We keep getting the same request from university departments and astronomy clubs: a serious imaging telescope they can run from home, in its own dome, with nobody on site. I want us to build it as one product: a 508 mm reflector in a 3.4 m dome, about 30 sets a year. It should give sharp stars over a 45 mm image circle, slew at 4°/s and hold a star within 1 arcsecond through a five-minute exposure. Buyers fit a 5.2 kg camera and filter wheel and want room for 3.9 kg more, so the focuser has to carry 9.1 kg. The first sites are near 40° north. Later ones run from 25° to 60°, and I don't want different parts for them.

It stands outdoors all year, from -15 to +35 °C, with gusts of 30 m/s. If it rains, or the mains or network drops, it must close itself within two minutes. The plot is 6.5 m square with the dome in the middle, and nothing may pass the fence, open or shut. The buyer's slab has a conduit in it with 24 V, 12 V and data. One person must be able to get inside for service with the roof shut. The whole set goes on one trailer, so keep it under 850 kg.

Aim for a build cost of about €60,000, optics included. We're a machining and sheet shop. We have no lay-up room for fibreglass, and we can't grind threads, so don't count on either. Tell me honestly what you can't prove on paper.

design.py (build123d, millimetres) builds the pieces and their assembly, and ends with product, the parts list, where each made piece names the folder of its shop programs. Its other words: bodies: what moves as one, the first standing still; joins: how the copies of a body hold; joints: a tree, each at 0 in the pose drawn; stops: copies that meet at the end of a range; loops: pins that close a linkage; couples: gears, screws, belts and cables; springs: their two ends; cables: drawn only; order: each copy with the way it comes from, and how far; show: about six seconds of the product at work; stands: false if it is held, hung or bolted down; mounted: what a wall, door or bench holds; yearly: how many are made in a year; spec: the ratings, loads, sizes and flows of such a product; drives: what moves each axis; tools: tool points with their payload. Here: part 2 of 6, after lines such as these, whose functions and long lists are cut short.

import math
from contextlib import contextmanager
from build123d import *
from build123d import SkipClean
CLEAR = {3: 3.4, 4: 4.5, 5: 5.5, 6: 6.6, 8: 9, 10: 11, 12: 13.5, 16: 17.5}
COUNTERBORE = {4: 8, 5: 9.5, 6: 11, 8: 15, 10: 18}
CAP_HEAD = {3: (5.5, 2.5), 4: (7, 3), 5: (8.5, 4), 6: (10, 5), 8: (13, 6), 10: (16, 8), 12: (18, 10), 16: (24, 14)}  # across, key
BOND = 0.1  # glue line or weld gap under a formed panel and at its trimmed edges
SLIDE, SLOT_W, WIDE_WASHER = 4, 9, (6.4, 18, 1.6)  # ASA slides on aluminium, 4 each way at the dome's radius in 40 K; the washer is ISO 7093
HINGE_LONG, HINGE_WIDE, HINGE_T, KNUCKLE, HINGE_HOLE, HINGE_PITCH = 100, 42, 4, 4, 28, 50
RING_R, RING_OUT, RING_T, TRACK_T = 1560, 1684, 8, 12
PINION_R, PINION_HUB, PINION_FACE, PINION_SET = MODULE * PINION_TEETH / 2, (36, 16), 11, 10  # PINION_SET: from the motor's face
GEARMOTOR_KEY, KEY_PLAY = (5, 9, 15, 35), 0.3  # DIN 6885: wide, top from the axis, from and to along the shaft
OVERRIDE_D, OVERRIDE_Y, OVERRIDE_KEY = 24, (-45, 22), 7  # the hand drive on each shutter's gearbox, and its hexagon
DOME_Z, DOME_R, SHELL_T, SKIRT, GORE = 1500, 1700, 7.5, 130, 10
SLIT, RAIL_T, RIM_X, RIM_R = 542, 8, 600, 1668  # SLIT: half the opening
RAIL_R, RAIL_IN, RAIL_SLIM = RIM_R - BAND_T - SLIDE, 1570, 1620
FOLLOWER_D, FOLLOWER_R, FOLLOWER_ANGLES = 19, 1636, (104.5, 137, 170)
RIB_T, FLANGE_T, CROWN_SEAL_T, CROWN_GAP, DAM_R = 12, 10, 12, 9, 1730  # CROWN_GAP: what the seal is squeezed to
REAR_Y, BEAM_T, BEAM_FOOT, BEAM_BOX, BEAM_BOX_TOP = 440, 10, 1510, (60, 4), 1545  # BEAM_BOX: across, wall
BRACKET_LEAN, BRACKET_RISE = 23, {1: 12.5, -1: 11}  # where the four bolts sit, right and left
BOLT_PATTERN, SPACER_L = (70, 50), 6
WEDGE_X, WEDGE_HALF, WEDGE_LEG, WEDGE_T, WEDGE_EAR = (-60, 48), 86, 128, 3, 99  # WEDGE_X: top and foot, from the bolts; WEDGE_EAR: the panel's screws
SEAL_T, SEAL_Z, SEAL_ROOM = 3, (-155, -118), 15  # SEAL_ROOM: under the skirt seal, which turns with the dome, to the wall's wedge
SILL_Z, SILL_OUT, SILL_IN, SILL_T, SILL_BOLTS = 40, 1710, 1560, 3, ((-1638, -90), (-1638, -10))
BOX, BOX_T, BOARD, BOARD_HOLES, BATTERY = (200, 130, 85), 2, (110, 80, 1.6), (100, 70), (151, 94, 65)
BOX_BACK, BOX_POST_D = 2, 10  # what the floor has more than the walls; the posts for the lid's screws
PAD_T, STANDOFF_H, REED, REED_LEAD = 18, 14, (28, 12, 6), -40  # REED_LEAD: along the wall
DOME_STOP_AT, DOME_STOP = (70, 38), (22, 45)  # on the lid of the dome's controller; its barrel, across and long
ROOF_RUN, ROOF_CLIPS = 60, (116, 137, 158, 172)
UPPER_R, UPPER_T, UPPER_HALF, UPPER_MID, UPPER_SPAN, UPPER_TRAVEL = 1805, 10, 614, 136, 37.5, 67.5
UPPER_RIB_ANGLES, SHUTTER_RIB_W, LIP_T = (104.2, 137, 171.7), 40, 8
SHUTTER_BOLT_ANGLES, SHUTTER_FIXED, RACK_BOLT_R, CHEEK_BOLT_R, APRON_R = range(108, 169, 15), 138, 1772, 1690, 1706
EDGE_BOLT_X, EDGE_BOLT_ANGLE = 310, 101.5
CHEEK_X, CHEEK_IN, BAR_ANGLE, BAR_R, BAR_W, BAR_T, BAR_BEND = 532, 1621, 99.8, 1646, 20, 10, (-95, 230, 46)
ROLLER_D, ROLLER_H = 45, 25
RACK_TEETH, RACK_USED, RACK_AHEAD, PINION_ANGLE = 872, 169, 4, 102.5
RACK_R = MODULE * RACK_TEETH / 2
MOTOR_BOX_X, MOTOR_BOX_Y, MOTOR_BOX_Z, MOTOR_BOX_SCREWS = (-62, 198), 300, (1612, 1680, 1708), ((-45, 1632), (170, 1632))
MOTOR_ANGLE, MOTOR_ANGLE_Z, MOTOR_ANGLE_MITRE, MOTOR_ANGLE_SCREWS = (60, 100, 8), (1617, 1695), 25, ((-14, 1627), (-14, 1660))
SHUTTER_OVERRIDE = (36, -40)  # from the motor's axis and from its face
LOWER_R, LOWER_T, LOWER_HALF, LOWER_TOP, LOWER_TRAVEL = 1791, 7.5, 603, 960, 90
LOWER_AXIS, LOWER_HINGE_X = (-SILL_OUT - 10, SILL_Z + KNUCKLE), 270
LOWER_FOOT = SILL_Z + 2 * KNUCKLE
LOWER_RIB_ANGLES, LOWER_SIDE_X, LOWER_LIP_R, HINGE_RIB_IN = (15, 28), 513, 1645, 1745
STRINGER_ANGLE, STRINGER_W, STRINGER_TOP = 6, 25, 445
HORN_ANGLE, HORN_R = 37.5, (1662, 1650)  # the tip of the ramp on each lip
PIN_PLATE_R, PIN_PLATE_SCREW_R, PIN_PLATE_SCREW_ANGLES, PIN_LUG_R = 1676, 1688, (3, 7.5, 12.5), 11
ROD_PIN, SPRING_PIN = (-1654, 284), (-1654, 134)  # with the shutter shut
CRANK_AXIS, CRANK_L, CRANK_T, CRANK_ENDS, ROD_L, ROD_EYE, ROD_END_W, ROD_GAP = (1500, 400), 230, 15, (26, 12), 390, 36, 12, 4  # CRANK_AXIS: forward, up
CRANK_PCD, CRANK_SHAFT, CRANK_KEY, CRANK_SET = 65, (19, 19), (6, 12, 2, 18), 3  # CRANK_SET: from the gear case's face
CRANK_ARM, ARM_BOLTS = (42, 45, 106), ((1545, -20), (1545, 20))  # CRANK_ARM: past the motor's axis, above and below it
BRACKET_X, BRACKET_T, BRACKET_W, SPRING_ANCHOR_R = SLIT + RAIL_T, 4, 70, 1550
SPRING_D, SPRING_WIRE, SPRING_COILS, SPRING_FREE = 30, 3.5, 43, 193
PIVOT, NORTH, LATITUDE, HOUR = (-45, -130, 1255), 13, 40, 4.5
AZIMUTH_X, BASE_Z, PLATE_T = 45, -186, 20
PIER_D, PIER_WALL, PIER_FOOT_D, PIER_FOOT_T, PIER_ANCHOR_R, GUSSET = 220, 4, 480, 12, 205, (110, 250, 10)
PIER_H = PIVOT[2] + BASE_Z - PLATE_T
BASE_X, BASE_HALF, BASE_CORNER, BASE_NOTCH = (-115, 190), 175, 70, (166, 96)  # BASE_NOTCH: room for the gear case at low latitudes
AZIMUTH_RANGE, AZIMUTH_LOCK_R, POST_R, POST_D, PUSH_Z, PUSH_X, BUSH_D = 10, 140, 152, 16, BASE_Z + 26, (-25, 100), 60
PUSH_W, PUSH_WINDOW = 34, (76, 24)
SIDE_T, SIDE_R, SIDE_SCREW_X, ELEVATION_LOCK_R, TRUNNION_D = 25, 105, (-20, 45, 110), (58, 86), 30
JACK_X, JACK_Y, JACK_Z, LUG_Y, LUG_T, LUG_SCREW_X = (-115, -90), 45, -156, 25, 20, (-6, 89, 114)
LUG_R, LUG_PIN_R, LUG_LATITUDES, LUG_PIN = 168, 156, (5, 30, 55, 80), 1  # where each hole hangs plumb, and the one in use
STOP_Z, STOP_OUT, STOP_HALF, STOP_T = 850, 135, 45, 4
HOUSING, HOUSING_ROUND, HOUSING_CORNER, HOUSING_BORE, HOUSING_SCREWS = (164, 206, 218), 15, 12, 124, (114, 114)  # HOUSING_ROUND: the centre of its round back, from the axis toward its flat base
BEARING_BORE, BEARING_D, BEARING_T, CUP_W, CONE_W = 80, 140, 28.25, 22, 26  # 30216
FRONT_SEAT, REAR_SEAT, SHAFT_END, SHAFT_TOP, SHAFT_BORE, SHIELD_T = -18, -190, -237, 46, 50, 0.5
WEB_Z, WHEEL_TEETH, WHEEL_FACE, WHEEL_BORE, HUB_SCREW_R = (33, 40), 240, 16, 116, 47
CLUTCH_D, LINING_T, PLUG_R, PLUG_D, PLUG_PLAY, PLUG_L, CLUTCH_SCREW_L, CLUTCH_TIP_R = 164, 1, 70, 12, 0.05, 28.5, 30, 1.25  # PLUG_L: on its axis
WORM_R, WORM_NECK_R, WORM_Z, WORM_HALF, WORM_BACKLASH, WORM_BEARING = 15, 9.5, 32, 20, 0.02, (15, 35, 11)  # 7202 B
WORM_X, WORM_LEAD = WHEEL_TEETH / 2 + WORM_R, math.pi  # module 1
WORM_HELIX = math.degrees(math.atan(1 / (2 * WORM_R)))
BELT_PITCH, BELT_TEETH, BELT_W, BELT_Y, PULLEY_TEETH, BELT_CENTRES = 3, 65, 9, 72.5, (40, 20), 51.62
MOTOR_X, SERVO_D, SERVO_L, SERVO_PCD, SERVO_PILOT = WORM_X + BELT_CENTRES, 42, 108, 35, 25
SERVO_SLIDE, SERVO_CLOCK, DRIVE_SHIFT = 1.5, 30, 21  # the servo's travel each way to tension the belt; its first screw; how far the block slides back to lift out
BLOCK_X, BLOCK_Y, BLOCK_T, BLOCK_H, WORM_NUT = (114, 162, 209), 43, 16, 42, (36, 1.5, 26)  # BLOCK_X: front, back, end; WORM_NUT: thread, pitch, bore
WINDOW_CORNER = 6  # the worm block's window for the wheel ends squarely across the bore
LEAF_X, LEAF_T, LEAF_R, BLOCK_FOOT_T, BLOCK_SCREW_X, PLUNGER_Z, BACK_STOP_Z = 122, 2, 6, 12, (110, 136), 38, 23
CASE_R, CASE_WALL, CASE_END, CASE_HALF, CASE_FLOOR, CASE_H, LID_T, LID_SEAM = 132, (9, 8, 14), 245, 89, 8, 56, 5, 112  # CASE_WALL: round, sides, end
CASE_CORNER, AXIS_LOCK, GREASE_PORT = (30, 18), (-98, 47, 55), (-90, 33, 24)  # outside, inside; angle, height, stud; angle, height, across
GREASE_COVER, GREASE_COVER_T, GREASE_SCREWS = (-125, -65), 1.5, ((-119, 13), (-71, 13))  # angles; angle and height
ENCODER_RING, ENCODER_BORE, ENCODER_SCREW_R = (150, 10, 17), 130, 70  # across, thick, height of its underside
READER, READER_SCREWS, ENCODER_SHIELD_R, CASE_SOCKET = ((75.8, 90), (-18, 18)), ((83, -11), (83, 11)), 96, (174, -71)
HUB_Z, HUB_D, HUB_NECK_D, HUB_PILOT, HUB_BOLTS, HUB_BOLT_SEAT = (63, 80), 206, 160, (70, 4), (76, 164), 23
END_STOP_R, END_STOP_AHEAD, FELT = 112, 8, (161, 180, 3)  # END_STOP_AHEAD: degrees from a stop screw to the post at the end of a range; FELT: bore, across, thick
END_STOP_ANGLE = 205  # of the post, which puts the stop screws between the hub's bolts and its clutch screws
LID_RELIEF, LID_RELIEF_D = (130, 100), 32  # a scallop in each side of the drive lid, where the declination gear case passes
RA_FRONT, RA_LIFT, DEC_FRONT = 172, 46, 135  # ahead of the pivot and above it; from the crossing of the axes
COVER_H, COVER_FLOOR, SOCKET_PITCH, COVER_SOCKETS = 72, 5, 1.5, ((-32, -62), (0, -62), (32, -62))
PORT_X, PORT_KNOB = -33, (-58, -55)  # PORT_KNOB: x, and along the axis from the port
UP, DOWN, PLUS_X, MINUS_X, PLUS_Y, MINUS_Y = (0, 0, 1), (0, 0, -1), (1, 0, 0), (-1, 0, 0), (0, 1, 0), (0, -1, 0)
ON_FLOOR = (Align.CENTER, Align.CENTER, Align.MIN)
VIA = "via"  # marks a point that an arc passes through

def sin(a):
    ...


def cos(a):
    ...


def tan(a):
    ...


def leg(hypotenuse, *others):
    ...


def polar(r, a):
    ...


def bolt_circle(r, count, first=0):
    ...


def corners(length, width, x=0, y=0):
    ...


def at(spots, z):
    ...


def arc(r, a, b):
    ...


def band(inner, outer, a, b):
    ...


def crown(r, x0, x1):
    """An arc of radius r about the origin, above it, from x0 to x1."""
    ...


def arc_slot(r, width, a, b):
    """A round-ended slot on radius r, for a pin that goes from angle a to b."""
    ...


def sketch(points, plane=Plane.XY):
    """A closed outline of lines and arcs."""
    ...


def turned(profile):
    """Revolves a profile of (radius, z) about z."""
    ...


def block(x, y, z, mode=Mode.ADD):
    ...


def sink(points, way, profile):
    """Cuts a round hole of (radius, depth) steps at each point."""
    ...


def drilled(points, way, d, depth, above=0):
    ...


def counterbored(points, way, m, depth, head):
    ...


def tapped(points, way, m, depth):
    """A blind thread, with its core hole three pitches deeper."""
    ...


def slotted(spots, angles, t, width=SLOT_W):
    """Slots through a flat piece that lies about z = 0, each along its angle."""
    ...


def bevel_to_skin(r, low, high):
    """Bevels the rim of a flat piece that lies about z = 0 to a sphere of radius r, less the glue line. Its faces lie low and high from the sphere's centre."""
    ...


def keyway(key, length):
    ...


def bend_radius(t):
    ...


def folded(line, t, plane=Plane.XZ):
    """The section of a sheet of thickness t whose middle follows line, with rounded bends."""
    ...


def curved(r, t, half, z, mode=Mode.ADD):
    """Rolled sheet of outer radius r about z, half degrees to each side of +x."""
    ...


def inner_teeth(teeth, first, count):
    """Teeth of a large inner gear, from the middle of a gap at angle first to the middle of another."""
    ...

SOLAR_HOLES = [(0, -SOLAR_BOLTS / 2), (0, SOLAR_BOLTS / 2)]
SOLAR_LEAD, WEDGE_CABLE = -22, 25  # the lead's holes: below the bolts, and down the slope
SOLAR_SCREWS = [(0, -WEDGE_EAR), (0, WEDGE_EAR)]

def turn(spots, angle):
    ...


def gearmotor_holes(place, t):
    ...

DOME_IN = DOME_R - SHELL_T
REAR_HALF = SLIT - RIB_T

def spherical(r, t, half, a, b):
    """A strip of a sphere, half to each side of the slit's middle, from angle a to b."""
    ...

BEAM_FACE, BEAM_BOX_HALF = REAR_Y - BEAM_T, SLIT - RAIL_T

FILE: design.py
def make_sill():
    with BuildPart() as part:
        front, top = SILL_T / 2 - SILL_OUT, SILL_Z - SILL_T / 2
        extrude(folded([(front, -SKIRT), (front, top), (-SILL_IN, top)], SILL_T, Plane.YZ), SLIT - SILL_T, both=True)
        drilled([(x, LOWER_AXIS[0] + HINGE_HOLE, SILL_Z) for x in LOWER_HINGE_BOLTS], DOWN, CLEAR[6], SILL_T)
    return part.part


def make_sill_end():
    """Welded over each end of the sill, and bolted to the rail."""
    with BuildPart() as part:
        r = bend_radius(SILL_T) + SILL_T
        nose = [(SILL_OUT - r + x, SILL_Z - r + y, *via) for x, y, *via in arc(r, 0, 90)]
        extrude(sketch([(RAIL_SLIM, -SKIRT), (SILL_OUT, -SKIRT), *nose, (SILL_IN, SILL_Z), (SILL_IN, SILL_Z - 2 * SILL_T), (RAIL_SLIM, 10)]), SILL_T / 2, both=True)
        drilled([(-y, z, SILL_T / 2) for y, z in SILL_BOLTS], DOWN, CLEAR[6], SILL_T)
    return part.part


SIDE_SEAL_HALF, REAR_SEAL_HALF = math.degrees(math.acos((RIM_X + 1) / DOME_R)), math.degrees(math.asin((REAR_HALF - 2) / DOME_R))


def make_side_seal():
    with BuildPart() as part:
        curved(DOME_R + BOND + SEAL_T, SEAL_T, SIDE_SEAL_HALF / 2, SEAL_Z)
    return part.part


def make_rear_seal():
    with BuildPart() as part:
        curved(DOME_R + BOND + SEAL_T, SEAL_T, REAR_SEAL_HALF, SEAL_Z)
    return part.part


def wedge_seat(slope, stand):
    """The middle of a bracket's sloping face, with x down the slope."""
    return Pos(WEDGE_X[0], 0, stand) * Rot(0, slope - 90, 0) * Pos(WEDGE_LEG / 2, 0, 0)


def make_solar_bracket(slope, stand):
    """A closed, hollow wedge. z = 0 is the face toward the shell, and x points down. Its bolts go in through the holes that the panel covers."""
    with BuildPart() as part:
        (top, foot), face = WEDGE_X, Plane(wedge_seat(slope, stand))
        tip = [face.from_local_coords((WEDGE_LEG / 2, 0, z)) for z in (0, -12)]
        section = sketch([(top, 0), (foot, 0), *[(p.X, p.Z) for p in tip[::-1]], (top, stand)], Plane.XZ)
        extrude(section, WEDGE_HALF, both=True)
        with BuildSketch(face):
            RectangleRounded(30, 2 * WEDGE_EAR + 18, 8)
        extrude(amount=-4)
        extrude(Face(section.wire().offset_2d(-WEDGE_T)), WEDGE_HALF - WEDGE_T, both=True, mode=Mode.SUBTRACT)
        drilled(at(SOLAR_HOLES + [(-SOLAR_LEAD, 0)], 0), UP, 7, WEDGE_T)
        drilled(at(SOLAR_HOLES, WEDGE_T), UP, 15, stand + WEDGE_LEG)
        drilled([face.from_local_coords((WEDGE_CABLE, 0))], -face.z_dir, 10, WEDGE_T + 1)
        drilled([face.from_local_coords(spot) for spot in SOLAR_SCREWS], -face.z_dir, CLEAR[4], 4)
    return part.part


BOX_LID_SCREWS = corners(BOX[0] - BOX_POST_D - BOX_T, BOX[1] + BOX_POST_D - BOX_T)
BOX_CABLE_HOLES = [(x, -BOX[1] / 2, 58) for x in (-78, 78, 48)]


def make_box():
    with BuildPart() as part:
        with BuildSketch(Plane.XY.offset(-BOX_BACK)):
            RectangleRounded(*BOX[:2], BOX_T)
            with Locations(*BOX_LID_SCREWS):
                Circle(BOX_POST_D / 2)
        extrude(amount=BOX[2] + BOX_BACK)
        with Locations((0, 0, BOX_T)):
            Box(BOX[0] - 2 * BOX_T, BOX[1] - 2 * BOX_T, BOX[2], align=ON_FLOOR, mode=Mode.SUBTRACT)
        with Locations(*at(corners(*BOARD_HOLES), BOX_T)):
            Cylinder(4, STANDOFF_H - BOX_T, align=ON_FLOOR)
        drilled(at(corners(*BOARD_HOLES), STANDOFF_H), DOWN, 2.4, 10)
        drilled(at(corners(*BOLT_PATTERN), BOX_T), DOWN, CLEAR[6], BOX_T + BOX_BACK)
        drilled(at(BOX_LID_SCREWS, BOX[2]), DOWN, 3, 12)
        drilled(BOX_CABLE_HOLES, PLUS_Y, 16, BOX_T)
    return part.part


def make_box_lid():
    with BuildPart() as part:
        with BuildSketch(Plane.XY.offset(BOX[2])):
            RectangleRounded(BOX[0], BOX[1] + 2 * BOX_POST_D, BOX_POST_D / 2)
        extrude(amount=BOX_T)
        drilled(at(BOX_LID_SCREWS, BOX[2]), UP, 3.9, BOX_T)
    return part.part


def make_stop_lid():
    """The lid of the dome's controller carries the shutters' stop button."""
    with BuildPart() as part:
        add(make_box_lid())
        drilled([(*DOME_STOP_AT, BOX[2])], UP, DOME_STOP[0] + 0.4, BOX_T)
    return part.part


def make_battery_pad():
    """Foam under the battery, which presses it against the lid."""
    with BuildPart() as part:
        Box(BOX[0] - 4 * BOX_T, BOX[1] - 4 * BOX_T, PAD_T + 2, align=ON_FLOOR)
        drilled(at(corners(*BOLT_PATTERN), 0), UP, 14, PAD_T + 2)
    return part.part


def make_battery_nest():
    with BuildPart() as part:
        Box(BOX[0] - 2 * BOX_T, BOX[1] - 2 * BOX_T, PAD_T + 2, align=ON_FLOOR)
        Box(*BATTERY[:2], PAD_T + 2, align=ON_FLOOR, mode=Mode.SUBTRACT)
    return part.part


def make_board():
    with BuildPart() as part:
        Box(*BOARD, align=ON_FLOOR)
        drilled(at(corners(*BOARD_HOLES), 0), UP, 3.2, BOARD[2])
    return part.part


# ---------------------------------------------------------------- Upper shutter
UPPER_IN, LOWER_IN = UPPER_R - UPPER_T, LOWER_R - LOWER_T
UPPER_END = UPPER_R * sin(UPPER_SPAN)
RACK_START = PINION_ANGLE - RACK_AHEAD * 360 / RACK_TEETH
PINION_AT = (-(RACK_R - PINION_R) * cos(PINION_ANGLE), (RACK_R - PINION_R) * sin(PINION_ANGLE))
MOTOR_FACE_X = PINION_SET + PINION_HUB[1] + PINION_FACE / 2
MOTOR_BOX_BACK = BEAM_FACE - BOX_T
ROLLER_X = SLIT - ROLLER_D / 2 - 0.5
RACK_END, SPINE_X, SIDE_RIB_X = RACK_START + (RACK_USED + 2) * 360 / RACK_TEETH, RING_T / 2 + LIP_T, CHEEK_X - RIB_T
EDGE_BOLTS = [Vector(x, -leg(UPPER_R, x) * cos(a), leg(UPPER_R, x) * sin(a)) for x in (-EDGE_BOLT_X, EDGE_BOLT_X) for a in [EDGE_BOLT_ANGLE + 90 - UPPER_MID]]
LOWER_HINGE_BOLTS = [side * LOWER_HINGE_X + k * HINGE_PITCH / 2 for side in (-1, 1) for k in (-1, 1)]


def make_upper_shutter():
    with BuildPart() as part:
        spherical(UPPER_R, UPPER_T, UPPER_HALF - BOND, 45, 135)
        Box(2 * UPPER_R, 2 * UPPER_END, 3 * UPPER_R, mode=Mode.INTERSECT)
        for p in EDGE_BOLTS:
            drilled([p], -p, 7, UPPER_T + 1, above=1)
    return part.part


def make_upper_lip():
    with BuildPart() as part:
        extrude(sketch(crown(leg(UPPER_R, UPPER_HALF), -UPPER_END, UPPER_END) + crown(RIM_R - 28, UPPER_END, -UPPER_END)), LIP_T / 2, both=True)
    return part.part


def make_upper_rib():
    with BuildPart() as part:
        extrude(sketch(crown(UPPER_IN - BOND, SPINE_X, SIDE_RIB_X) + crown(UPPER_IN - SHUTTER_RIB_W, SIDE_RIB_X, SPINE_X)), RIB_T / 2, both=True)
    return part.part


def shutter_holes(r, t, width):
    """One round hole takes the drive's force. The others are slots that point to it, so that the skin can grow."""
    others = [a for a in SHUTTER_BOLT_ANGLES if a != SHUTTER_FIXED]
    drilled([(*polar(r, SHUTTER_FIXED), t / 2)], DOWN, 6.1, t)
    slotted([polar(r, a) for a in others], [(a + SHUTTER_FIXED) / 2 + 90 for a in others], t, width)


def make_spine():
    """The rack is bolted between two of these."""
    with BuildPart() as part:
        extrude(sketch(band(UPPER_IN - SHUTTER_RIB_W, leg(UPPER_IN, SPINE_X) - BOND, RACK_START, UPPER_RIB_ANGLES[-1] + 0.2)), LIP_T / 2, both=True)
        drilled([(*polar(RACK_BOLT_R, a), LIP_T / 2) for a in SHUTTER_BOLT_ANGLES], DOWN, 6.1, LIP_T)
    return part.part


def make_upper_side_rib():
    """Screwed to a cheek, and bevelled to lie on the skin over its whole width. It is turned end for end for the other side.."""
    with BuildPart() as part:
        start = UPPER_RIB_ANGLES[0] - 0.3
        extrude(sketch(band(CHEEK_BOLT_R - 22, UPPER_IN, start, 2 * SHUTTER_FIXED - start)), RIB_T / 2, both=True)
        bevel_to_skin(UPPER_IN, SIDE_RIB_X, CHEEK_X)
        shutter_holes(CHEEK_BOLT_R, RIB_T, SLOT_W)
    return part.part


def make_apron():
    """Closes the shutter's rear end down to the rear panel."""
    with BuildPart() as part:
        half, front = SLIT - 1, REAR_Y + CROWN_GAP
        extrude(sketch(crown(UPPER_IN, -half, half) + crown(leg(APRON_R, front), half, -half)), LIP_T / 2, both=True)
        bevel_to_skin(UPPER_IN, front, front + LIP_T)
    return part.part


def make_rack():
    with BuildPart() as part:
        extrude(sketch(inner_teeth(RACK_TEETH, RACK_START, RACK_USED + 2) + arc(UPPER_IN - SLIDE, RACK_END, RACK_START)), RING_T / 2, both=True)
        shutter_holes(RACK_BOLT_R, RING_T, 7)
    return part.part


def make_cheek():
    with BuildPart() as part:
        nose, start, end = BAR_ANGLE - 0.4, UPPER_RIB_ANGLES[0] - 0.6, UPPER_RIB_ANGLES[-1] + 0.6
        extrude(sketch(arc(CHEEK_IN, end, nose) + arc(BAR_R, nose, start) + arc(leg(UPPER_IN, CHEEK_X + RAIL_T) - SLIDE, start, end)), RAIL_T / 2, both=True)
        drilled([(*polar(FOLLOWER_R, a), RAIL_T / 2) for a in FOLLOWER_ANGLES], DOWN, 8, RAIL_T)
        drilled([(*polar(CHEEK_BOLT_R, a), RAIL_T / 2) for a in SHUTTER_BOLT_ANGLES], DOWN, 6, RAIL_T)
    return part.part


def make_cross_bar():
    with BuildPart() as part:
        (a, b, drop), low = BAR_BEND, BAR_R - BAR_W
        top = [(-CHEEK_X, BAR_R), (a + BAR_W, BAR_R), (a + BAR_W, BAR_R - drop), (b - BAR_W, BAR_R - drop), (b - BAR_W, BAR_R), (CHEEK_X, BAR_R)]
        extrude(sketch(top + [(CHEEK_X, low), (b, low), (b, low - drop), (a, low - drop), (a, low), (-CHEEK_X, low)]), BAR_T / 2, both=True)
        drilled([(side * ROLLER_X, BAR_R, 0) for side in (-1, 1)], MINUS_Y, 6, BAR_W)
    return part.part


ROLLER_PROFILE = [(4.6, 0), (ROLLER_D / 2 - 1.5, 0), (ROLLER_D / 2, 1.5), (ROLLER_D / 2, ROLLER_H - 1.9), (ROLLER_D / 2 - 1.5, ROLLER_H - 0.4), (4.1, ROLLER_H - 0.4), (4.1, 0.5)]


def make_side_roller():
    with BuildPart() as part:
        turned(ROLLER_PROFILE)
    return part.part


def make_motor_box():
    with BuildPart() as part:
        floor, low, high = MOTOR_BOX_Z
        block(MOTOR_BOX_X, (MOTOR_BOX_Y, BEAM_FACE), (floor, low))
        block(MOTOR_BOX_X, (MOTOR_BOX_Y, MOTOR_BOX_Y + 2 * BOX_T), (low, high))
        fillet(part.edges().filter_by(Axis.X).group_by(Axis.Z)[0].sort_by(Axis.Y)[0], 2 * BOX_T)
        block((MOTOR_BOX_X[0] + BOX_T, MOTOR_BOX_X[1] - BOX_T), (MOTOR_BOX_Y + 2 * BOX_T, MOTOR_BOX_BACK), (floor + BOX_T, high), Mode.SUBTRACT)
        block((MOTOR_FACE_X - MOTOR_ANGLE[0] - 2, MOTOR_FACE_X + 2), (MOTOR_BOX_BACK, BEAM_FACE), (floor + BOX_T, high), Mode.SUBTRACT)  # the motor's angle stands on the beam itself
        drilled([(x, BEAM_FACE, z) for x, z in MOTOR_BOX_SCREWS], MINUS_Y, CLEAR[6], BOX_T)
        drilled([(ROOF_RUN, BEAM_FACE, MOTOR_BOX_SCREWS[0][1] - 3)], MINUS_Y, 10, BOX_T)
        drilled([(MOTOR_FACE_X - SHUTTER_OVERRIDE[1], PINION_AT[0] - SHUTTER_OVERRIDE[0], floor)], UP, OVERRIDE_D, BOX_T)  # the hand crank goes up through here
    return part.part


def make_motor_angle():
    """Its corner is the z axis: the foot runs along x, and the leg that carries the motor along y. The mitre clears the rack."""
    with BuildPart() as part:
        (foot, long, t), (low, high) = MOTOR_ANGLE, MOTOR_ANGLE_Z
        extrude(sketch([(0, 0), (foot, 0), (foot, t), (t, t), (t, long), (0, long)]), high - low)
        split(bisect_by=Plane((0, 0, high - low), z_dir=(sin(MOTOR_ANGLE_MITRE), 0, cos(MOTOR_ANGLE_MITRE))), keep=Keep.BOTTOM)
        gearmotor_holes(Plane((0, BEAM_FACE - PINION_AT[0], PINION_AT[1] - low), PLUS_Y, PLUS_X), t)
        drilled([(MOTOR_FACE_X - x, 0, z - low) for x, z in MOTOR_ANGLE_SCREWS], PLUS_Y, 8.5, t)  # large, to set the mesh
    return part.part


# ---------------------------------------------------------------- Lower shutter, drawn shut
LOWER_END_X = LOWER_SIDE_X + RAIL_T + RIB_T
PIN_PLATE_SCREWS = [polar(PIN_PLATE_SCREW_R, a) for a in PIN_PLATE_SCREW_ANGLES]


def make_lower_shutter():
    with BuildPart() as part:
        spherical(LOWER_R, LOWER_T, LOWER_HALF - BOND, 0, 40)
        block((-LOWER_R, LOWER_R), (-LOWER_R - 1, 0), (LOWER_FOOT + 1, LOWER_TOP), Mode.INTERSECT)
    return part.part


def make_lower_lip():
    """It ends in a ramp: the upper shutter's corners lead, and ride up it before the two skins' edges cross."""
    with BuildPart() as part:
        outer, inner = [[(y, x, *via) for x, y, *via in edge] for edge in (crown(leg(LOWER_R, LOWER_HALF), LOWER_FOOT, LOWER_TOP), crown(LOWER_LIP_R, LOWER_TOP, LOWER_FOOT))]
        extrude(sketch(outer + [polar(r, HORN_ANGLE) for r in HORN_R] + inner), LIP_T / 2, both=True)
    return part.part


def make_hinge_rib():
    """A crescent from lip to lip: the flange along the hinge edge."""
    with BuildPart() as part:
        end = LOWER_HALF - BOND
        extrude(sketch(crown(leg(LOWER_IN, LOWER_FOOT + RIB_T) - BOND, -end, end) + [(end, RIM_R + 2), (0, HINGE_RIB_IN, VIA), (-end, RIM_R + 2)]), RIB_T)
        drilled([(x, HINGE_HOLE - LOWER_AXIS[0], 0) for x in LOWER_HINGE_BOLTS], UP, 7, RIB_T)
    return part.part


def make_lower_rib():
    """Its ends reach over the rims, and the shut shutter seats on them."""
    with BuildPart() as part:
        end, inner = LOWER_HALF - BOND, LOWER_IN - SHUTTER_RIB_W
        extrude(sketch(crown(LOWER_IN - BOND, -end, end) + [(end, RIM_R), *crown(inner, leg(inner, RIM_R), -leg(inner, RIM_R)), (-end, RIM_R)]), RIB_T / 2, both=True)
    return part.part


def make_lower_stringer():
    """One of the two ribs that run up the skin from the hinge rib."""
    with BuildPart() as part:
        foot = LOWER_FOOT + RIB_T
        extrude(sketch([(y, x, *via) for x, y, *via in crown(LOWER_IN - BOND, foot, STRINGER_TOP) + crown(LOWER_IN - STRINGER_W, STRINGER_TOP, foot)]), RIB_T / 2, both=True)
    return part.part


def between_ribs(gap, x):
    """The outline that fills the bay between the hinge rib, the first rib and the skin at x, less a gap."""
    outer, inner, foot, under = leg(LOWER_IN, x) - BOND - gap, PIN_PLATE_R, LOWER_FOOT + RIB_T + gap, RIB_T / 2 + gap
    top = turn([(leg(r, under), -under) for r in (outer, inner)], LOWER_RIB_ANGLES[0])
    return sketch([(leg(outer, foot), foot), (*polar(outer, 8), VIA), *top, (*polar(inner, 8), VIA), (leg(inner, foot), foot)])


def make_lower_side_rib():
    """The left one, bevelled to lie on the skin over its whole width."""
    with BuildPart() as part:
        inside = LOWER_END_X - RIB_T
        extrude(between_ribs(0, inside - RIB_T), RIB_T / 2, both=True)
        bevel_to_skin(LOWER_IN, inside, LOWER_END_X)
        drilled(at(PIN_PLATE_SCREWS, RIB_T / 2), DOWN, 7.5, RIB_T)
        drilled([(-ROD_PIN[0], ROD_PIN[1], RIB_T / 2)], DOWN, 11, RIB_T)  # a notch for the tip of the rod's screw
    return part.part


def make_right_lower_side_rib():
    with BuildPart() as part:
        add(make_lower_side_rib())
        mirror(about=Plane.XY, mode=Mode.REPLACE)
    return part.part


def make_pin_plate():
    """Screwed to the side rib at each side, it carries the pin of the rod or of the spring."""
    with BuildPart() as part:
        extrude(between_ribs(2, LOWER_END_X), RAIL_T / 2, both=True)
        for y, z in (ROD_PIN, SPRING_PIN):
            r, a = math.hypot(y, z), math.degrees(math.atan2(z, -y))
            nose = [(r + x, v, *via) for x, v, *via in arc(PIN_LUG_R, 120, 240)]
            extrude(sketch([(PIN_PLATE_SCREW_R, 2.5 * PIN_LUG_R), *nose, (PIN_PLATE_SCREW_R, -2.5 * PIN_LUG_R)], Plane.XY.rotated((0, 0, a))), RAIL_T / 2, both=True)
        drilled(at(PIN_PLATE_SCREWS, RAIL_T / 2), DOWN, 6, RAIL_T)
        for (y, z), d in ((ROD_PIN, 8), (SPRING_PIN, CLEAR[6])):
            drilled([(-y, z, RAIL_T / 2)], DOWN, d, RAIL_T)
    return part.part


BRACKET_FACE = leg(DOME_IN, math.hypot(*BOLT_PATTERN) / 2 + 6) - SPACER_L


def shell_bracket(side, reach):
    """z points out through the slit's middle; the leg stands beside the rail and ends at radius reach."""
    plane, x = Plane(Rot(0, side * BRACKET_LEAN, 0)), BRACKET_X + BRACKET_T / 2
    heel = plane.from_local_coords((side * 50, 0, BRACKET_FACE - BRACKET_T / 2))
    extrude(folded([(heel.X, heel.Z), (side * x, heel.Z + (abs(heel.X) - x) * tan(BRACKET_LEAN)), (side * x, reach)], BRACKET_T), BRACKET_W / 2, both=True)
    drilled([plane.from_local_coords((x, y, BRACKET_FACE)) for x, y in corners(*BOLT_PATTERN)], -plane.z_dir, CLEAR[6], BRACKET_T)


def make_crank_bracket():
    with BuildPart() as part:
        shell_bracket(1, ARM_BOLTS[0][0] - 18)
        with BuildSketch(Plane.YZ.offset(BRACKET_X)):
            with Locations(*[(y, r) for r, y in ARM_BOLTS]):
                SlotCenterToCenter(2 * SLIDE, SLOT_W, rotation=90)
        extrude(amount=BRACKET_T, mode=Mode.SUBTRACT)
    return part.part

def make_spring_bracket():
    with BuildPart() as part:
        end, half = SPRING_ANCHOR_R - 13, BRACKET_W / 2
        shell_bracket(-1, end)
        for side in (-1, 1):
            corner = [(side * 11, end), (side * half, end), (side * half, end + 42)]
            extrude(sketch(corner[::side], Plane.YZ.offset(-BRACKET_X)), 2 * BRACKET_T, both=True, mode=Mode.SUBTRACT)
        drilled([(-BRACKET_X, 0, SPRING_ANCHOR_R)], MINUS_X, CLEAR[8], BRACKET_T)
    return part.part


def make_crank():
    """Its arm runs along -x."""
    with BuildPart() as part:
        lean = math.degrees(math.asin((CRANK_ENDS[0] - CRANK_ENDS[1]) / CRANK_L))
        hub, tip = [polar(r, 90 + lean) for r in CRANK_ENDS]
        extrude(sketch([(hub[0], -hub[1]), (CRANK_ENDS[0], 0, VIA), hub, (tip[0] - CRANK_L, tip[1]), (-CRANK_L - CRANK_ENDS[1], 0, VIA), (tip[0] - CRANK_L, -tip[1])]), CRANK_T)
        drilled([(0, 0, 0)], UP, CRANK_SHAFT[0], CRANK_T)
        keyway(CRANK_KEY, CRANK_T)
        drilled([(-CRANK_L, 0, 0)], UP, 8, CRANK_T)
        drilled([(CRANK_KEY[1] + KEY_PLAY, 0, CRANK_T / 2)], PLUS_X, 4, CRANK_ENDS[0])
    return part.part


ROD_THREAD = 14
ROD_CUT = ROD_L - 2 * (ROD_EYE - ROD_THREAD)


def make_rod():
    with BuildPart() as part:
        Cylinder(4, ROD_CUT, align=ON_FLOOR)
    return part.part


SPRING_X = LOWER_SIDE_X - 16
LONG_POST, SHORT_POST = BRACKET_X - SPRING_X + 8, LOWER_SIDE_X - SPRING_X + 8


def pin_profile(length):
    """A post with a groove for the spring's hook, 8 from its end."""
    return [(0, 0), (6.5, 0), (7, 0.5), (7, length - 10.5), (4, length - 10.5), (4, length - 5.5), (7, length - 5.5), (7, length - 0.5), (6.5, length), (0, length)]


def make_spring_post():
    with BuildPart() as part:
        turned(pin_profile(LONG_POST))
        tapped([(0, 0, 0)], UP, 8, 18)
    return part.part


def make_spring_stud():
    with BuildPart() as part:
        turned(pin_profile(SHORT_POST))
        tapped([(0, 0, 0)], UP, 6, 10)
    return part.part


def make_spring():
    """The tension spring that carries the lower shutter, as long as it is with the shutter open."""
    with BuildPart() as part:
        Cylinder(SPRING_D / 2, SPRING_L, align=ON_FLOOR)
        Cylinder(SPRING_D / 2 - SPRING_WIRE, SPRING_L, align=ON_FLOOR, mode=Mode.SUBTRACT)
    return part.part


# ---------------------------------------------------------------- Pier and polar base
PIPE_L, STOP_HOLE_Z = PIER_H - PLATE_T - PIER_FOOT_T, STOP_Z - 70
PIER_ANCHORS = bolt_circle(PIER_ANCHOR_R, 4, 45)
AZIMUTH_LOCKS = bolt_circle(AZIMUTH_LOCK_R, 4, 45)
SIDE_Y = (HOUSING[1] + SIDE_T) / 2
PUSH_SCREW_X = (PUSH_X[0] + 12, PUSH_X[1] - 9)
JACK_SCREWS = [(sum(JACK_X) / 2, JACK_Y + y) for y in (-17, 17)]
LUG_HOLES, LUG_EAR = [polar(LUG_PIN_R, 270 - a) for a in LUG_LATITUDES], 16
JACK_TIP = LUG_PIN_R * sin(LATITUDE - LUG_LATITUDES[LUG_PIN]) - CAP_HEAD[12][0] / 2
PRESS = 0.03  # how much smaller a dowel pin's hole is reamed
PIER_TOP_HOLES = corners(240, 280)


def base_outline(x=0):
    with BuildSketch() as outline:
        with Locations((sum(BASE_X) / 2 - x, 0)):
            RectangleRounded(BASE_X[1] - BASE_X[0], 2 * BASE_HALF, BASE_CORNER)
    return outline.sketch


def make_pier_foot():
    with BuildPart() as part:
        Cylinder(PIER_FOOT_D / 2, PIER_FOOT_T, align=ON_FLOOR)
        drilled(at(PIER_ANCHORS, 0), UP, 18, PIER_FOOT_T)
        drilled([(0, 0, 0)], UP, 150, PIER_FOOT_T)
    return part.part


def make_pier_pipe():
    with BuildPart() as part:
        Cylinder(PIER_D / 2, PIPE_L, align=ON_FLOOR)
        Cylinder(PIER_D / 2 - PIER_WALL, PIPE_L, align=ON_FLOOR, mode=Mode.SUBTRACT)
        drilled([(0, PIER_D / 2, STOP_HOLE_Z - PIER_FOOT_T)], MINUS_Y, 16, 2 * PIER_WALL)
    return part.part


def make_gusset():
    with BuildPart() as part:
        wide, high, t = GUSSET
        extrude(sketch([(15, 0), (wide, 0), (wide, 20), (20, high), (0, high), (0, 15)]), t / 2, both=True)
    return part.part


def make_pier_top():
    with BuildPart() as part:
        extrude(base_outline(AZIMUTH_X), PLATE_T)
        drilled([(0, 0, 0)], UP, BUSH_D, PLATE_T)
        drilled(at(PIER_TOP_HOLES, 0), UP, CLEAR[6], PLATE_T)  # hold it on the mill
        drilled([(0, side * POST_R, 0) for side in (-1, 1)], UP, POST_D - PRESS, PLATE_T)
        for k in range(4):
            extrude(sketch(arc_slot(AZIMUTH_LOCK_R, CLEAR[10], 45 + 90 * k - AZIMUTH_RANGE, 45 + 90 * k + AZIMUTH_RANGE)), PLATE_T, mode=Mode.SUBTRACT)
    return part.part


STOP_SCREWS = [(-24, -24), (24, 24)]


def make_stop_bracket():
    with BuildPart() as part:
        half, top = STOP_HALF, STOP_OUT - STOP_T / 2
        root = leg(PIER_D / 2, half - STOP_T / 2)
        extrude(folded([(-half, root), (-half, top), (half, top), (half, root)], STOP_T), 40, both=True)
        drilled(at(STOP_SCREWS, STOP_OUT), DOWN, 4, STOP_T)
    return part.part


BUSH_PROFILE = [(23, 0), (BUSH_D / 2 - 0.5, 0), (BUSH_D / 2 + 0.04, 1), (BUSH_D / 2 + 0.04, PLATE_T), (BUSH_D / 2 - 0.04, PLATE_T), (BUSH_D / 2 - 0.04, 2 * PLATE_T - 2), (BUSH_D / 2 - 1, 2 * PLATE_T - 1), (23, 2 * PLATE_T - 1), (22, 2 * PLATE_T - 2), (22, 1)]


def make_centre_bush():
    with BuildPart() as part:
        turned(BUSH_PROFILE)
    return part.part


def make_base_plate():
    with BuildPart() as part:
        extrude(base_outline(), PLATE_T)
        with BuildSketch():
            with Locations((BASE_X[1], 0)):
                RectangleRounded(2 * (BASE_X[1] - BASE_NOTCH[0]), 2 * BASE_NOTCH[1], 10)
        extrude(amount=PLATE_T, mode=Mode.SUBTRACT)
        sink([(AZIMUTH_X, 0, 0)], UP, [(BUSH_D / 2 + 1, 0), (BUSH_D / 2, 1), (BUSH_D / 2, PLATE_T)])
        for a in (90, 270):
            extrude(sketch(arc_slot(POST_R, POST_D + 1, a - AZIMUTH_RANGE, a + AZIMUTH_RANGE), Plane((AZIMUTH_X, 0, 0))), PLATE_T, mode=Mode.SUBTRACT)
        drilled([(AZIMUTH_X + x, y, 0) for x, y in AZIMUTH_LOCKS], UP, 10, PLATE_T)
        counterbored([(x, side * SIDE_Y, 0) for x in SIDE_SCREW_X for side in (-1, 1)], UP, 10, PLATE_T, 11)
        counterbored([(x, side * POST_R, 0) for x in PUSH_SCREW_X for side in (-1, 1)], UP, 6, PLATE_T, 7)
        counterbored(at(JACK_SCREWS, 0), UP, 8, PLATE_T, 9)
    return part.part


def make_side_plate():
    with BuildPart() as part:
        extrude(sketch([(-95, BASE_Z), (185, BASE_Z), (185, BASE_Z + 46), (120, BASE_Z + 69), (120, -50)] + arc(SIDE_R, 15, 183)), SIDE_T / 2, both=True)
        fillet([e for e in part.edges().filter_by(Axis.Z) if BASE_Z + 1 < e.center().Y < -40], 25)
        drilled([(0, 0, SIDE_T / 2)], DOWN, TRUNNION_D, SIDE_T)
        for r in ELEVATION_LOCK_R:
            extrude(sketch(arc_slot(r, CLEAR[10], 0, 90)), SIDE_T, both=True, mode=Mode.SUBTRACT)
        tapped([(x, BASE_Z, 0) for x in SIDE_SCREW_X], PLUS_Y, 10, 24)
    return part.part


def make_push_block():
    """A bar round the post; the push screw comes in through its rear end."""
    with BuildPart() as part:
        with BuildSketch(Plane.XY.offset(BASE_Z)):
            with Locations((sum(PUSH_X) / 2, 0)):
                RectangleRounded(PUSH_X[1] - PUSH_X[0], PUSH_W, 8)
            with Locations((AZIMUTH_X, 0)):
                RectangleRounded(*PUSH_WINDOW, 9, mode=Mode.SUBTRACT)
        extrude(amount=PUSH_Z + 14 - BASE_Z)
        drilled([(PUSH_X[0], 0, PUSH_Z)], PLUS_X, 10, AZIMUTH_X - PUSH_X[0])
        tapped([(x, 0, BASE_Z) for x in PUSH_SCREW_X], UP, 6, 14)
    return part.part


def make_jack_block():
    with BuildPart() as part:
        block(JACK_X, (JACK_Y - 27, JACK_Y + 27), (BASE_Z, JACK_Z + 13))
        drilled([(JACK_X[0], JACK_Y, JACK_Z)], PLUS_X, 16, JACK_X[1] - JACK_X[0])
        tapped(at(JACK_SCREWS, BASE_Z), UP, 8, 22)
    return part.part


def make_jack_lug():
    """A quadrant under the polar housing. The jack pushes on the head of a screw, and each of its four holes serves 25 degrees of latitude."""
    with BuildPart() as part:
        top, (rear, middle, front) = RA_LIFT - HOUSING[0] / 2, LUG_SCREW_X
        ear, end, behind = top - LUG_EAR, RA_FRONT - HOUSING[2], RA_FRONT - HOUSING[2] - COVER_H - 23  # room to draw the rear cover off
        rim = arc(LUG_R, 270 - LUG_LATITUDES[-1] - 6, 278)
        extrude(sketch([(front + 12, ear), (front + 12, top), (end, top), (end, top - 2), (behind, top - 2), (behind, rim[0][1]), *rim, (middle - 12, ear)]), LUG_T / 2, both=True)
        with BuildSketch():
            with Locations((rear, ear - 36)):
                RectangleRounded(44, 72, 8)
        extrude(amount=LUG_T, both=True, mode=Mode.SUBTRACT)
        drilled([(x, top, 0) for x in LUG_SCREW_X], MINUS_Y, CLEAR[8], LUG_EAR)
        drilled(at(LUG_HOLES, LUG_T / 2), DOWN, 12, LUG_T)
    return part.part


TRUNNION_PROFILE = [(6.5, -SIDE_T - 9), (TRUNNION_D / 2 - 0.8, -SIDE_T - 9), (TRUNNION_D / 2 - 0.02, -SIDE_T - 8), (TRUNNION_D / 2 - 0.02, 0), (24.5, 0), (24.5, 4), (23.5, 5), (6.5, 5)]


def make_trunnion():
    with BuildPart() as part:
        turned(TRUNNION_PROFILE)
    return part.part


# ---------------------------------------------------------------- Axis unit
END_SCREWS, END_GRIP = corners(*HOUSING_SCREWS), 29
HUB_SCREWS = bolt_circle(HUB_SCREW_R, 6, 15)
END_STOP_POST = polar(END_STOP_R, END_STOP_ANGLE)
LID_SCREWS = [polar(CASE_R - CASE_WALL[0] / 2, a) for a in (60, 105, 150, 210, 255, 300)] + [(x, side * (CASE_HALF - 4)) for x in (150, 210) for side in (-1, 1)]
SHAFT_SHOULDER = FRONT_SEAT + BEARING_T
NUT_Z = REAR_SEAT - BEARING_T - SHIELD_T
CUP_SEAT, CONE_SEAT_D = BEARING_D - 0.05, BEARING_BORE + 0.02  # N7 for the cups, m5 for the front cone
ENCODER_SCREWS = bolt_circle(ENCODER_SCREW_R, 6, 45)
CLUTCH_Z, CLUTCH_ANGLES, RIM_Z = (ENCODER_RING[2] + ENCODER_RING[1], WEB_Z[0] - LINING_T), range(45, 360, 90), sum(HUB_Z) / 2
PLUNGER_Y, BLOCK_FOOT_Y = BLOCK_Y + BLOCK_T / 2, CASE_WALL[1] - CASE_HALF


def housing_outline(base):
    """A round back on a flat base, which lies toward +x or, with base -1, toward -x."""
    with BuildSketch() as outline:
        flat, centre, r = base * HOUSING[0] / 2, base * HOUSING_ROUND, HOUSING[1] / 2
        add(sketch([(flat, -r), (flat, r), (centre, r), (centre - base * r, 0, VIA), (centre, -r)][::base]))
        fillet([v for v in outline.vertices() if abs(v.X - flat) < 1], HOUSING_CORNER)
    return outline.sketch


def housing(base):
    """It ends at the rear bearing, so that a hook spanner and a key reach the shaft's nut."""
    r, length = CUP_SEAT / 2, HOUSING[2]
    extrude(housing_outline(base), length, dir=DOWN)
    sink([(0, 0, 0)], DOWN, [(r + 1, 0), (r, 1), (r, -FRONT_SEAT), (HOUSING_BORE / 2, -FRONT_SEAT), (HOUSING_BORE / 2, -REAR_SEAT), (r, -REAR_SEAT), (r, length - 1), (r + 1, length)])
    tapped(at(END_SCREWS, 0), DOWN, 8, 20)
    tapped(at(END_SCREWS, -length), UP, 8, 20)


def make_polar_housing():
    with BuildPart() as part:
        housing(1)
        for side in (-1, 1):
            sink([(RA_LIFT, side * HOUSING[1] / 2, -RA_FRONT)], (0, -side, 0), [(TRUNNION_D / 2 + 0.5, 0), (TRUNNION_D / 2, 0.5), (TRUNNION_D / 2, 10)])
            tapped([(RA_LIFT, side * (HOUSING[1] / 2 - 10), -RA_FRONT)], (0, -side, 0), 12, 18)
            tapped([(RA_LIFT, side * HOUSING[1] / 2, r - RA_FRONT) for r in ELEVATION_LOCK_R], (0, -side, 0), 10, 22)
        tapped([(HOUSING[0] / 2, LUG_Y, x - RA_FRONT) for x in LUG_SCREW_X], MINUS_X, 8, 16)
    return part.part


def make_dec_housing():
    with BuildPart() as part:
        housing(-1)
        with BuildSketch(Plane.YZ.offset(HUB_BOLT_SEAT)):  # a ledge at each side for the heads of the hub's bolts
            with Locations(*[(side * HOUSING[1] / 2, -DEC_FRONT) for side in (-1, 1)]):
                RectangleRounded(HOUSING[1] - HUB_BOLTS[1] + 21, HUB_BOLTS[0] + 21, 10)
        extrude(amount=HOUSING[1], mode=Mode.SUBTRACT)
        drilled([(HUB_BOLT_SEAT, y, z - DEC_FRONT) for z, y in corners(*HUB_BOLTS)], MINUS_X, CLEAR[10], HOUSING[0])
        r = HUB_PILOT[0] / 2 + 0.05
        sink([(-HOUSING[0] / 2, 0, -DEC_FRONT)], PLUS_X, [(r + 0.5, 0), (r, 0.5), (r, HUB_PILOT[1] + 0.5), (25, HUB_PILOT[1] + 0.5), (25, 30)])
        drilled([(PORT_X, -HOUSING[1] / 2, -DEC_FRONT)], PLUS_Y, 32, 68)
        tapped([(PORT_KNOB[0], -HOUSING[1] / 2, PORT_KNOB[1] - DEC_FRONT)], PLUS_Y, 10, 20)
    return part.part


def make_port_cover():
    with BuildPart() as part:
        with BuildSketch():
            with Locations(((PORT_X + PORT_KNOB[0]) / 2, PORT_KNOB[1] / 2)):
                RectangleRounded(PORT_X - PORT_KNOB[0] + 40, 44 - PORT_KNOB[1], 16)
        extrude(amount=3)
        drilled([(*PORT_KNOB, 0)], UP, CLEAR[10], 3)
        drilled([(PORT_X, 0, 0)], UP, 26, 3)
    return part.part


def case_outline(z, wall=(0, 0, 0), corner=CASE_CORNER[0]):
    """The round for the wheel and the box for worm and motor, less the walls of round, box sides and box end."""
    with BuildSketch(Plane.XY.offset(z)) as outline:
        Circle(CASE_R - wall[0])
        Rectangle(CASE_END - wall[2], 2 * (CASE_HALF - wall[1]), align=(Align.MIN, Align.CENTER))
        fillet([v for v in outline.vertices() if 10 < v.X < CASE_R and abs(v.Y) > 10], 11)
        fillet([v for v in outline.vertices() if v.X > CASE_END - wall[2] - 1], corner)
    return outline.sketch


def gear_case():
    extrude(case_outline(0), CASE_H)
    extrude(case_outline(CASE_FLOOR, CASE_WALL, CASE_CORNER[1]), CASE_H, mode=Mode.SUBTRACT)
    sink([(0, 0, 0)], UP, [(BEARING_D / 2 + 0.55, 0), (BEARING_D / 2 + 0.05, 0.5), (BEARING_D / 2 + 0.05, CASE_FLOOR)])
    drilled(at(END_SCREWS, 0), UP, CLEAR[8], CASE_FLOOR)
    drilled([(x, -CASE_HALF, WORM_Z) for x in BLOCK_SCREW_X], PLUS_Y, 10.5, CASE_WALL[1])  # large, to set the mesh
    for z, m in ((PLUNGER_Z, 10), (BACK_STOP_Z, 6)):
        drilled([(CASE_END, PLUNGER_Y, z)], MINUS_X, m, CASE_WALL[2])
    drilled(at(READER_SCREWS, 0), UP, 3, CASE_FLOOR)
    drilled([(*CASE_SOCKET, 0)], UP, 16, CASE_FLOOR)
    tapped(at(LID_SCREWS, CASE_H), DOWN, 4, 9)


def case_wall_hole(a, z, d):
    drilled([(*polar(CASE_R, a), z)], (*polar(-1, a), 0), d, CASE_WALL[0] + 2, above=2)


def make_polar_gear_case():
    """The wheel is greased through the port in its wall."""
    with BuildPart() as part:
        gear_case()
        case_wall_hole(*GREASE_PORT)
        for a, z in GREASE_SCREWS:
            case_wall_hole(a, z, 4)
    return part.part


def make_dec_gear_case():
    """The knob in its wall is run in on the hub to hold the axis while the tube is loaded."""
    with BuildPart() as part:
        gear_case()
        case_wall_hole(*AXIS_LOCK[:2], 10)
    return part.part


def make_grease_cover():
    with BuildPart() as part:
        extrude(sketch(band(CASE_R + BOND, CASE_R + BOND + GREASE_COVER_T, *GREASE_COVER), Plane.XY.offset(1)), CASE_H - 2)
        for a, z in GREASE_SCREWS:
            case_wall_hole(a, z, CLEAR[4])
    return part.part


def lid(seam, keep):
    extrude(case_outline(0, (-2, -2, 0)), LID_T)
    drilled(at(LID_SCREWS, 0), UP, CLEAR[4], LID_T)
    split(bisect_by=Plane.YZ.offset(seam), keep=keep)


def make_gear_lid():
    with BuildPart() as part:
        lid(LID_SEAM - 0.15, Keep.BOTTOM)
        drilled([(0, 0, 0)], UP, HUB_NECK_D + 1, LID_T)
        drilled([(*END_STOP_POST, 0)], UP, 8.2, LID_T)
    return part.part


def make_drive_lid():
    """Comes off past the hub. With the axis turned a quarter, the worm block slides back and lifts out here with worm, belt and motor, clear of saddle and tube."""
    with BuildPart() as part:
        lid(LID_SEAM + 0.15, Keep.TOP)
        drilled([(LID_RELIEF[0], side * LID_RELIEF[1], 0) for side in (-1, 1)], UP, LID_RELIEF_D, LID_T)
    return part.part


def make_hub_seal():
    """Felt on the lid, which the hub's flange squeezes by a third."""
    with BuildPart() as part:
        Cylinder(FELT[1] / 2, FELT[2], align=ON_FLOOR)
        Cylinder(FELT[0] / 2, FELT[2], align=ON_FLOOR, mode=Mode.SUBTRACT)
    return part.part


SHAFT_NECK_R = 48


def make_encoder_shield():
    """Keeps grease off the encoder: its lip covers the front bearing, and its wall reaches up into the wheel."""
    with BuildPart() as part:
        lip, step, wall, floor = SHAFT_NECK_R + 0.5, BEARING_D / 2 + 0.5, ENCODER_SHIELD_R, CASE_FLOOR
        turned([(lip, floor + 4), (step, floor + 4), (step, floor), (wall, floor), (wall, WEB_Z[0] - 1), (wall - 2.5, WEB_Z[0] - 1), (wall - 2.5, floor + 2), (step + 2, floor + 2), (step + 2, floor + 6), (lip, floor + 6)])
        block(*[(a - 0.5, b + 0.5) for a, b in READER], (floor, floor + 2), Mode.SUBTRACT)
        drilled(at(END_SCREWS, floor), UP, CAP_HEAD[8][0] + 1, 2)
        drilled([(READER_SCREWS[0][0] - 1, -32, floor + 4)], PLUS_X, 3, 15)
    return part.part


SHAFT_SEATS = [(BEARING_BORE / 2, NUT_Z + 2), (BEARING_BORE / 2, FRONT_SEAT), (CONE_SEAT_D / 2, FRONT_SEAT + 1), (CONE_SEAT_D / 2, SHAFT_SHOULDER)]  # ground
SHAFT_PROFILE = [(SHAFT_BORE / 2, SHAFT_END), (BEARING_BORE / 2 - 1.5, SHAFT_END), (BEARING_BORE / 2, SHAFT_END + 1.5), *SHAFT_SEATS[1:], (SHAFT_NECK_R, SHAFT_SHOULDER), (SHAFT_NECK_R, ENCODER_RING[2]),
                 (ENCODER_BORE / 2 - 0.5, ENCODER_RING[2]), (ENCODER_BORE / 2 - 0.02, ENCODER_RING[2] + 0.5), (ENCODER_BORE / 2 - 0.02, CLUTCH_Z[0]), (CLUTCH_D / 2, CLUTCH_Z[0]), (CLUTCH_D / 2, CLUTCH_Z[1]),
                 (WHEEL_BORE / 2 - 0.02, CLUTCH_Z[1]), (WHEEL_BORE / 2 - 0.02, SHAFT_TOP - 1), (WHEEL_BORE / 2 - 1, SHAFT_TOP), (SHAFT_BORE / 2, SHAFT_TOP)]


def make_axis_shaft():
    """Its flange carries the clutch's lining above and the encoder ring below."""
    with BuildPart() as part:
        turned(SHAFT_PROFILE)
        tapped(at(HUB_SCREWS, SHAFT_TOP), DOWN, 8, 20)
        drilled(at(ENCODER_SCREWS, CLUTCH_Z[0]), UP, 3, CLUTCH_Z[1] - CLUTCH_Z[0])
    return part.part


WHEEL_Z, WHEEL_TIP = (WORM_Z - WHEEL_FACE / 2, WORM_Z + WHEEL_FACE / 2), WHEEL_TEETH / 2 + 1
WHEEL_PROFILE = [(WHEEL_BORE / 2 + 0.5, WEB_Z[0]), (104, WEB_Z[0]), (108, WHEEL_Z[0]), (WHEEL_TIP, WHEEL_Z[0]), (WHEEL_TIP, WHEEL_Z[1]), (WHEEL_BORE / 2, WEB_Z[1]), (WHEEL_BORE / 2, WEB_Z[0] + 0.5)]


def thread_gap(pitch_r, backlash):
    """Half a gap of module 1, as (radius, half width) at its root and beyond its tip."""
    return [(pitch_r + h, WORM_LEAD / 4 + backlash / 2 + h * tan(20)) for h in (-1.25, 1.3)]


def make_worm_wheel():
    """Turns on the shaft when the clutch is eased. The gaps are hobbed to full depth at the worm's lead angle, and the sprung worm runs in them without play.
    A throated wheel needs a hob that plunges"""
    (root, narrow), (tip, wide) = thread_gap(WHEEL_TEETH / 2, WORM_BACKLASH)
    section = Face(Wire.make_polygon(at(((root, -narrow), (tip, -wide), (tip, wide), (root, narrow)), WORM_Z - WHEEL_FACE)))
    gap = Solid.extrude(section, (0, 0, 2 * WHEEL_FACE)).rotate(Axis((0, 0, WORM_Z), PLUS_X), -WORM_HELIX)
    with BuildPart() as part:
        turned(WHEEL_PROFILE)
        with PolarLocations(0, WHEEL_TEETH):
            add(gap, mode=Mode.SUBTRACT, clean=False)
    return part.part


def make_clutch_plug():
    """A cone-point screw in the hub's rim wedges it down on the wheel. At 2.5 N m on each of the four, the clutch slips at about 200 N m."""
    with BuildPart() as part:
        Cylinder((PLUG_D - PLUG_PLAY) / 2, PLUG_L + PLUG_D, align=ON_FLOOR)
        split(bisect_by=Plane((0, 0, PLUG_L), z_dir=(1, 0, 1)), keep=Keep.BOTTOM)
    return part.part


WORM_END, WORM_SEAT_R, WORM_SEAT_END = BELT_Y + BELT_W / 2 + 2, WORM_BEARING[0] / 2 + 0.005, BLOCK_Y + WORM_BEARING[2]  # k5
WORM_PROFILE = [(0, -WORM_SEAT_END), (WORM_SEAT_R - 0.5, -WORM_SEAT_END), (WORM_SEAT_R, 0.5 - WORM_SEAT_END), (WORM_SEAT_R, -BLOCK_Y), (WORM_NECK_R, -BLOCK_Y), (WORM_NECK_R, -WORM_HALF), (WORM_R + 1, -WORM_HALF), (WORM_R + 1, WORM_HALF),
                (WORM_NECK_R, WORM_HALF), (WORM_NECK_R, BLOCK_Y), (WORM_SEAT_R, BLOCK_Y), (WORM_SEAT_R, WORM_SEAT_END), (5, WORM_SEAT_END + 2.5), (5, WORM_END - 0.5), (4.5, WORM_END), (0, WORM_END)]
WORM_FLAT = (BLOCK_Y + BLOCK_T - 1, BLOCK_Y + BLOCK_T + 7)


def make_worm():
    """One start, right hand; the groove crosses +x at z = 0."""
    (root, narrow), (tip, wide) = thread_gap(WORM_R, WORM_BACKLASH)
    section = Face(Wire.make_polygon([(root, 0, -narrow), (tip, 0, -wide), (tip, 0, wide), (root, 0, narrow)]))
    groove = Solid.sweep(section, Wire([Edge.make_helix(WORM_LEAD, WORM_LEAD, WORM_R)]), is_frenet=True)
    turns = math.ceil(WORM_HALF / WORM_LEAD) + 1
    with BuildPart() as part:
        turned(WORM_PROFILE)
        block((-6, 6), (4.5, 6), WORM_FLAT, Mode.SUBTRACT)
        for k in range(-turns, turns):
            add(Pos(0, 0, k * WORM_LEAD) * groove, mode=Mode.SUBTRACT, clean=False)
    return part.part


WORM_NUT_L = BLOCK_T - WORM_BEARING[2]
WORM_NUT_PROFILE = [(WORM_NUT[2] / 2, 0), (WORM_NUT[0] / 2 - 0.7, 0), (WORM_NUT[0] / 2, 0.7), (WORM_NUT[0] / 2, WORM_NUT_L), (WORM_NUT[2] / 2, WORM_NUT_L)]


def make_worm_nut():
    """Preloads the worm's two angular contact bearings; a pin spanner turns it."""
    with BuildPart() as part:
        turned(WORM_NUT_PROFILE)
        drilled(at(bolt_circle(WORM_NUT[2] / 2 + 2.2, 2), 0), UP, 2.5, WORM_NUT_L)
    return part.part


SERVO_SCREWS, SERVO_SEAT = [(MOTOR_X + x, WORM_Z + y) for x, y in bolt_circle(SERVO_PCD / 2, 4, SERVO_CLOCK)], BLOCK_Y + BLOCK_T - 6.5
SERVO_SLOTS = [([(MOTOR_X, WORM_Z)], SERVO_SLIDE, SERVO_PILOT, BLOCK_T), (SERVO_SCREWS, SERVO_SLIDE, COUNTERBORE[4], BLOCK_Y + BLOCK_T - SERVO_SEAT),  # where, each way, wide, deep
               (SERVO_SCREWS, 2 * SERVO_SLIDE, CLEAR[4], BLOCK_T)]  # the two nearest open into the pilot's slot
WORM_BORE_DEPTH = BLOCK_Y + BLOCK_T + WORM_SEAT_END


def make_worm_block():
    """Carries worm and motor on a leaf hinge that lies in line with the thrust. A spring plunger holds the worm in mesh, and a screw stops it from backing out.
    The servo sits in slots: it is slid in to fit the belt, and drawn out to tension it."""
    with BuildPart() as part:
        (front, back, end), near, foot, hollow = BLOCK_X, BLOCK_Y + BLOCK_T, BLOCK_FOOT_Y + BLOCK_FOOT_T, WHEEL_TIP + 1.5
        far, (a, b) = foot + 2 * LEAF_R, BLOCK_SCREW_X
        notches = [[(x + side * LEAF_R, far), (x, far - LEAF_R, VIA), (x + side * LEAF_R, foot)] for side in (-1, 1) for x in [LEAF_X + side * LEAF_T / 2]]
        corner_x = hollow - WINDOW_CORNER
        corner = [(corner_x + x, leg(hollow, corner_x) - WINDOW_CORNER + y, *via) for x, y, *via in arc(WINDOW_CORNER, 90, 0)]
        window = corner + [(x, -y, *via) for x, y, *via in corner[::-1]]
        outline = [(front, near), (front, leg(hollow, front)), *window, (front, -leg(hollow, front)), (front, far), *notches[0], (a - 7, foot), (a - 7, BLOCK_FOOT_Y), (b + 7, BLOCK_FOOT_Y), (b + 7, foot),
                   *notches[1][::-1], (back, far), (back, BLOCK_Y - 11), (back - 5.5, BLOCK_Y - 5.5, VIA), (back, BLOCK_Y), (end, BLOCK_Y), (end, near)]
        extrude(sketch(outline, Plane.XY.offset(WORM_Z)), BLOCK_H / 2, both=True)
        thread, seat_r, depth = WORM_NUT[0] / 2, WORM_BEARING[1] / 2, WORM_BORE_DEPTH
        sink([(WORM_X, near, WORM_Z)], MINUS_Y, [(thread, 0), (thread, WORM_NUT_L + 2), (seat_r, WORM_NUT_L + 2), (seat_r, depth), (seat_r - 3, depth), (seat_r - 3, depth + 0.5)])
        for spots, reach, width, deep in SERVO_SLOTS:
            with BuildSketch(Plane.XZ.offset(-near)):
                with Locations(*spots):
                    SlotCenterToCenter(2 * reach, width)
            extrude(amount=deep, mode=Mode.SUBTRACT)
        drilled([(x, BLOCK_FOOT_Y, WORM_Z) for x in BLOCK_SCREW_X], PLUS_Y, 8, BLOCK_FOOT_T)
    return part.part


HUB_TOP, HUB_FOOT, HUB_SEAT = HUB_Z[1] + HUB_PILOT[1], WEB_Z[1] + 2, 63
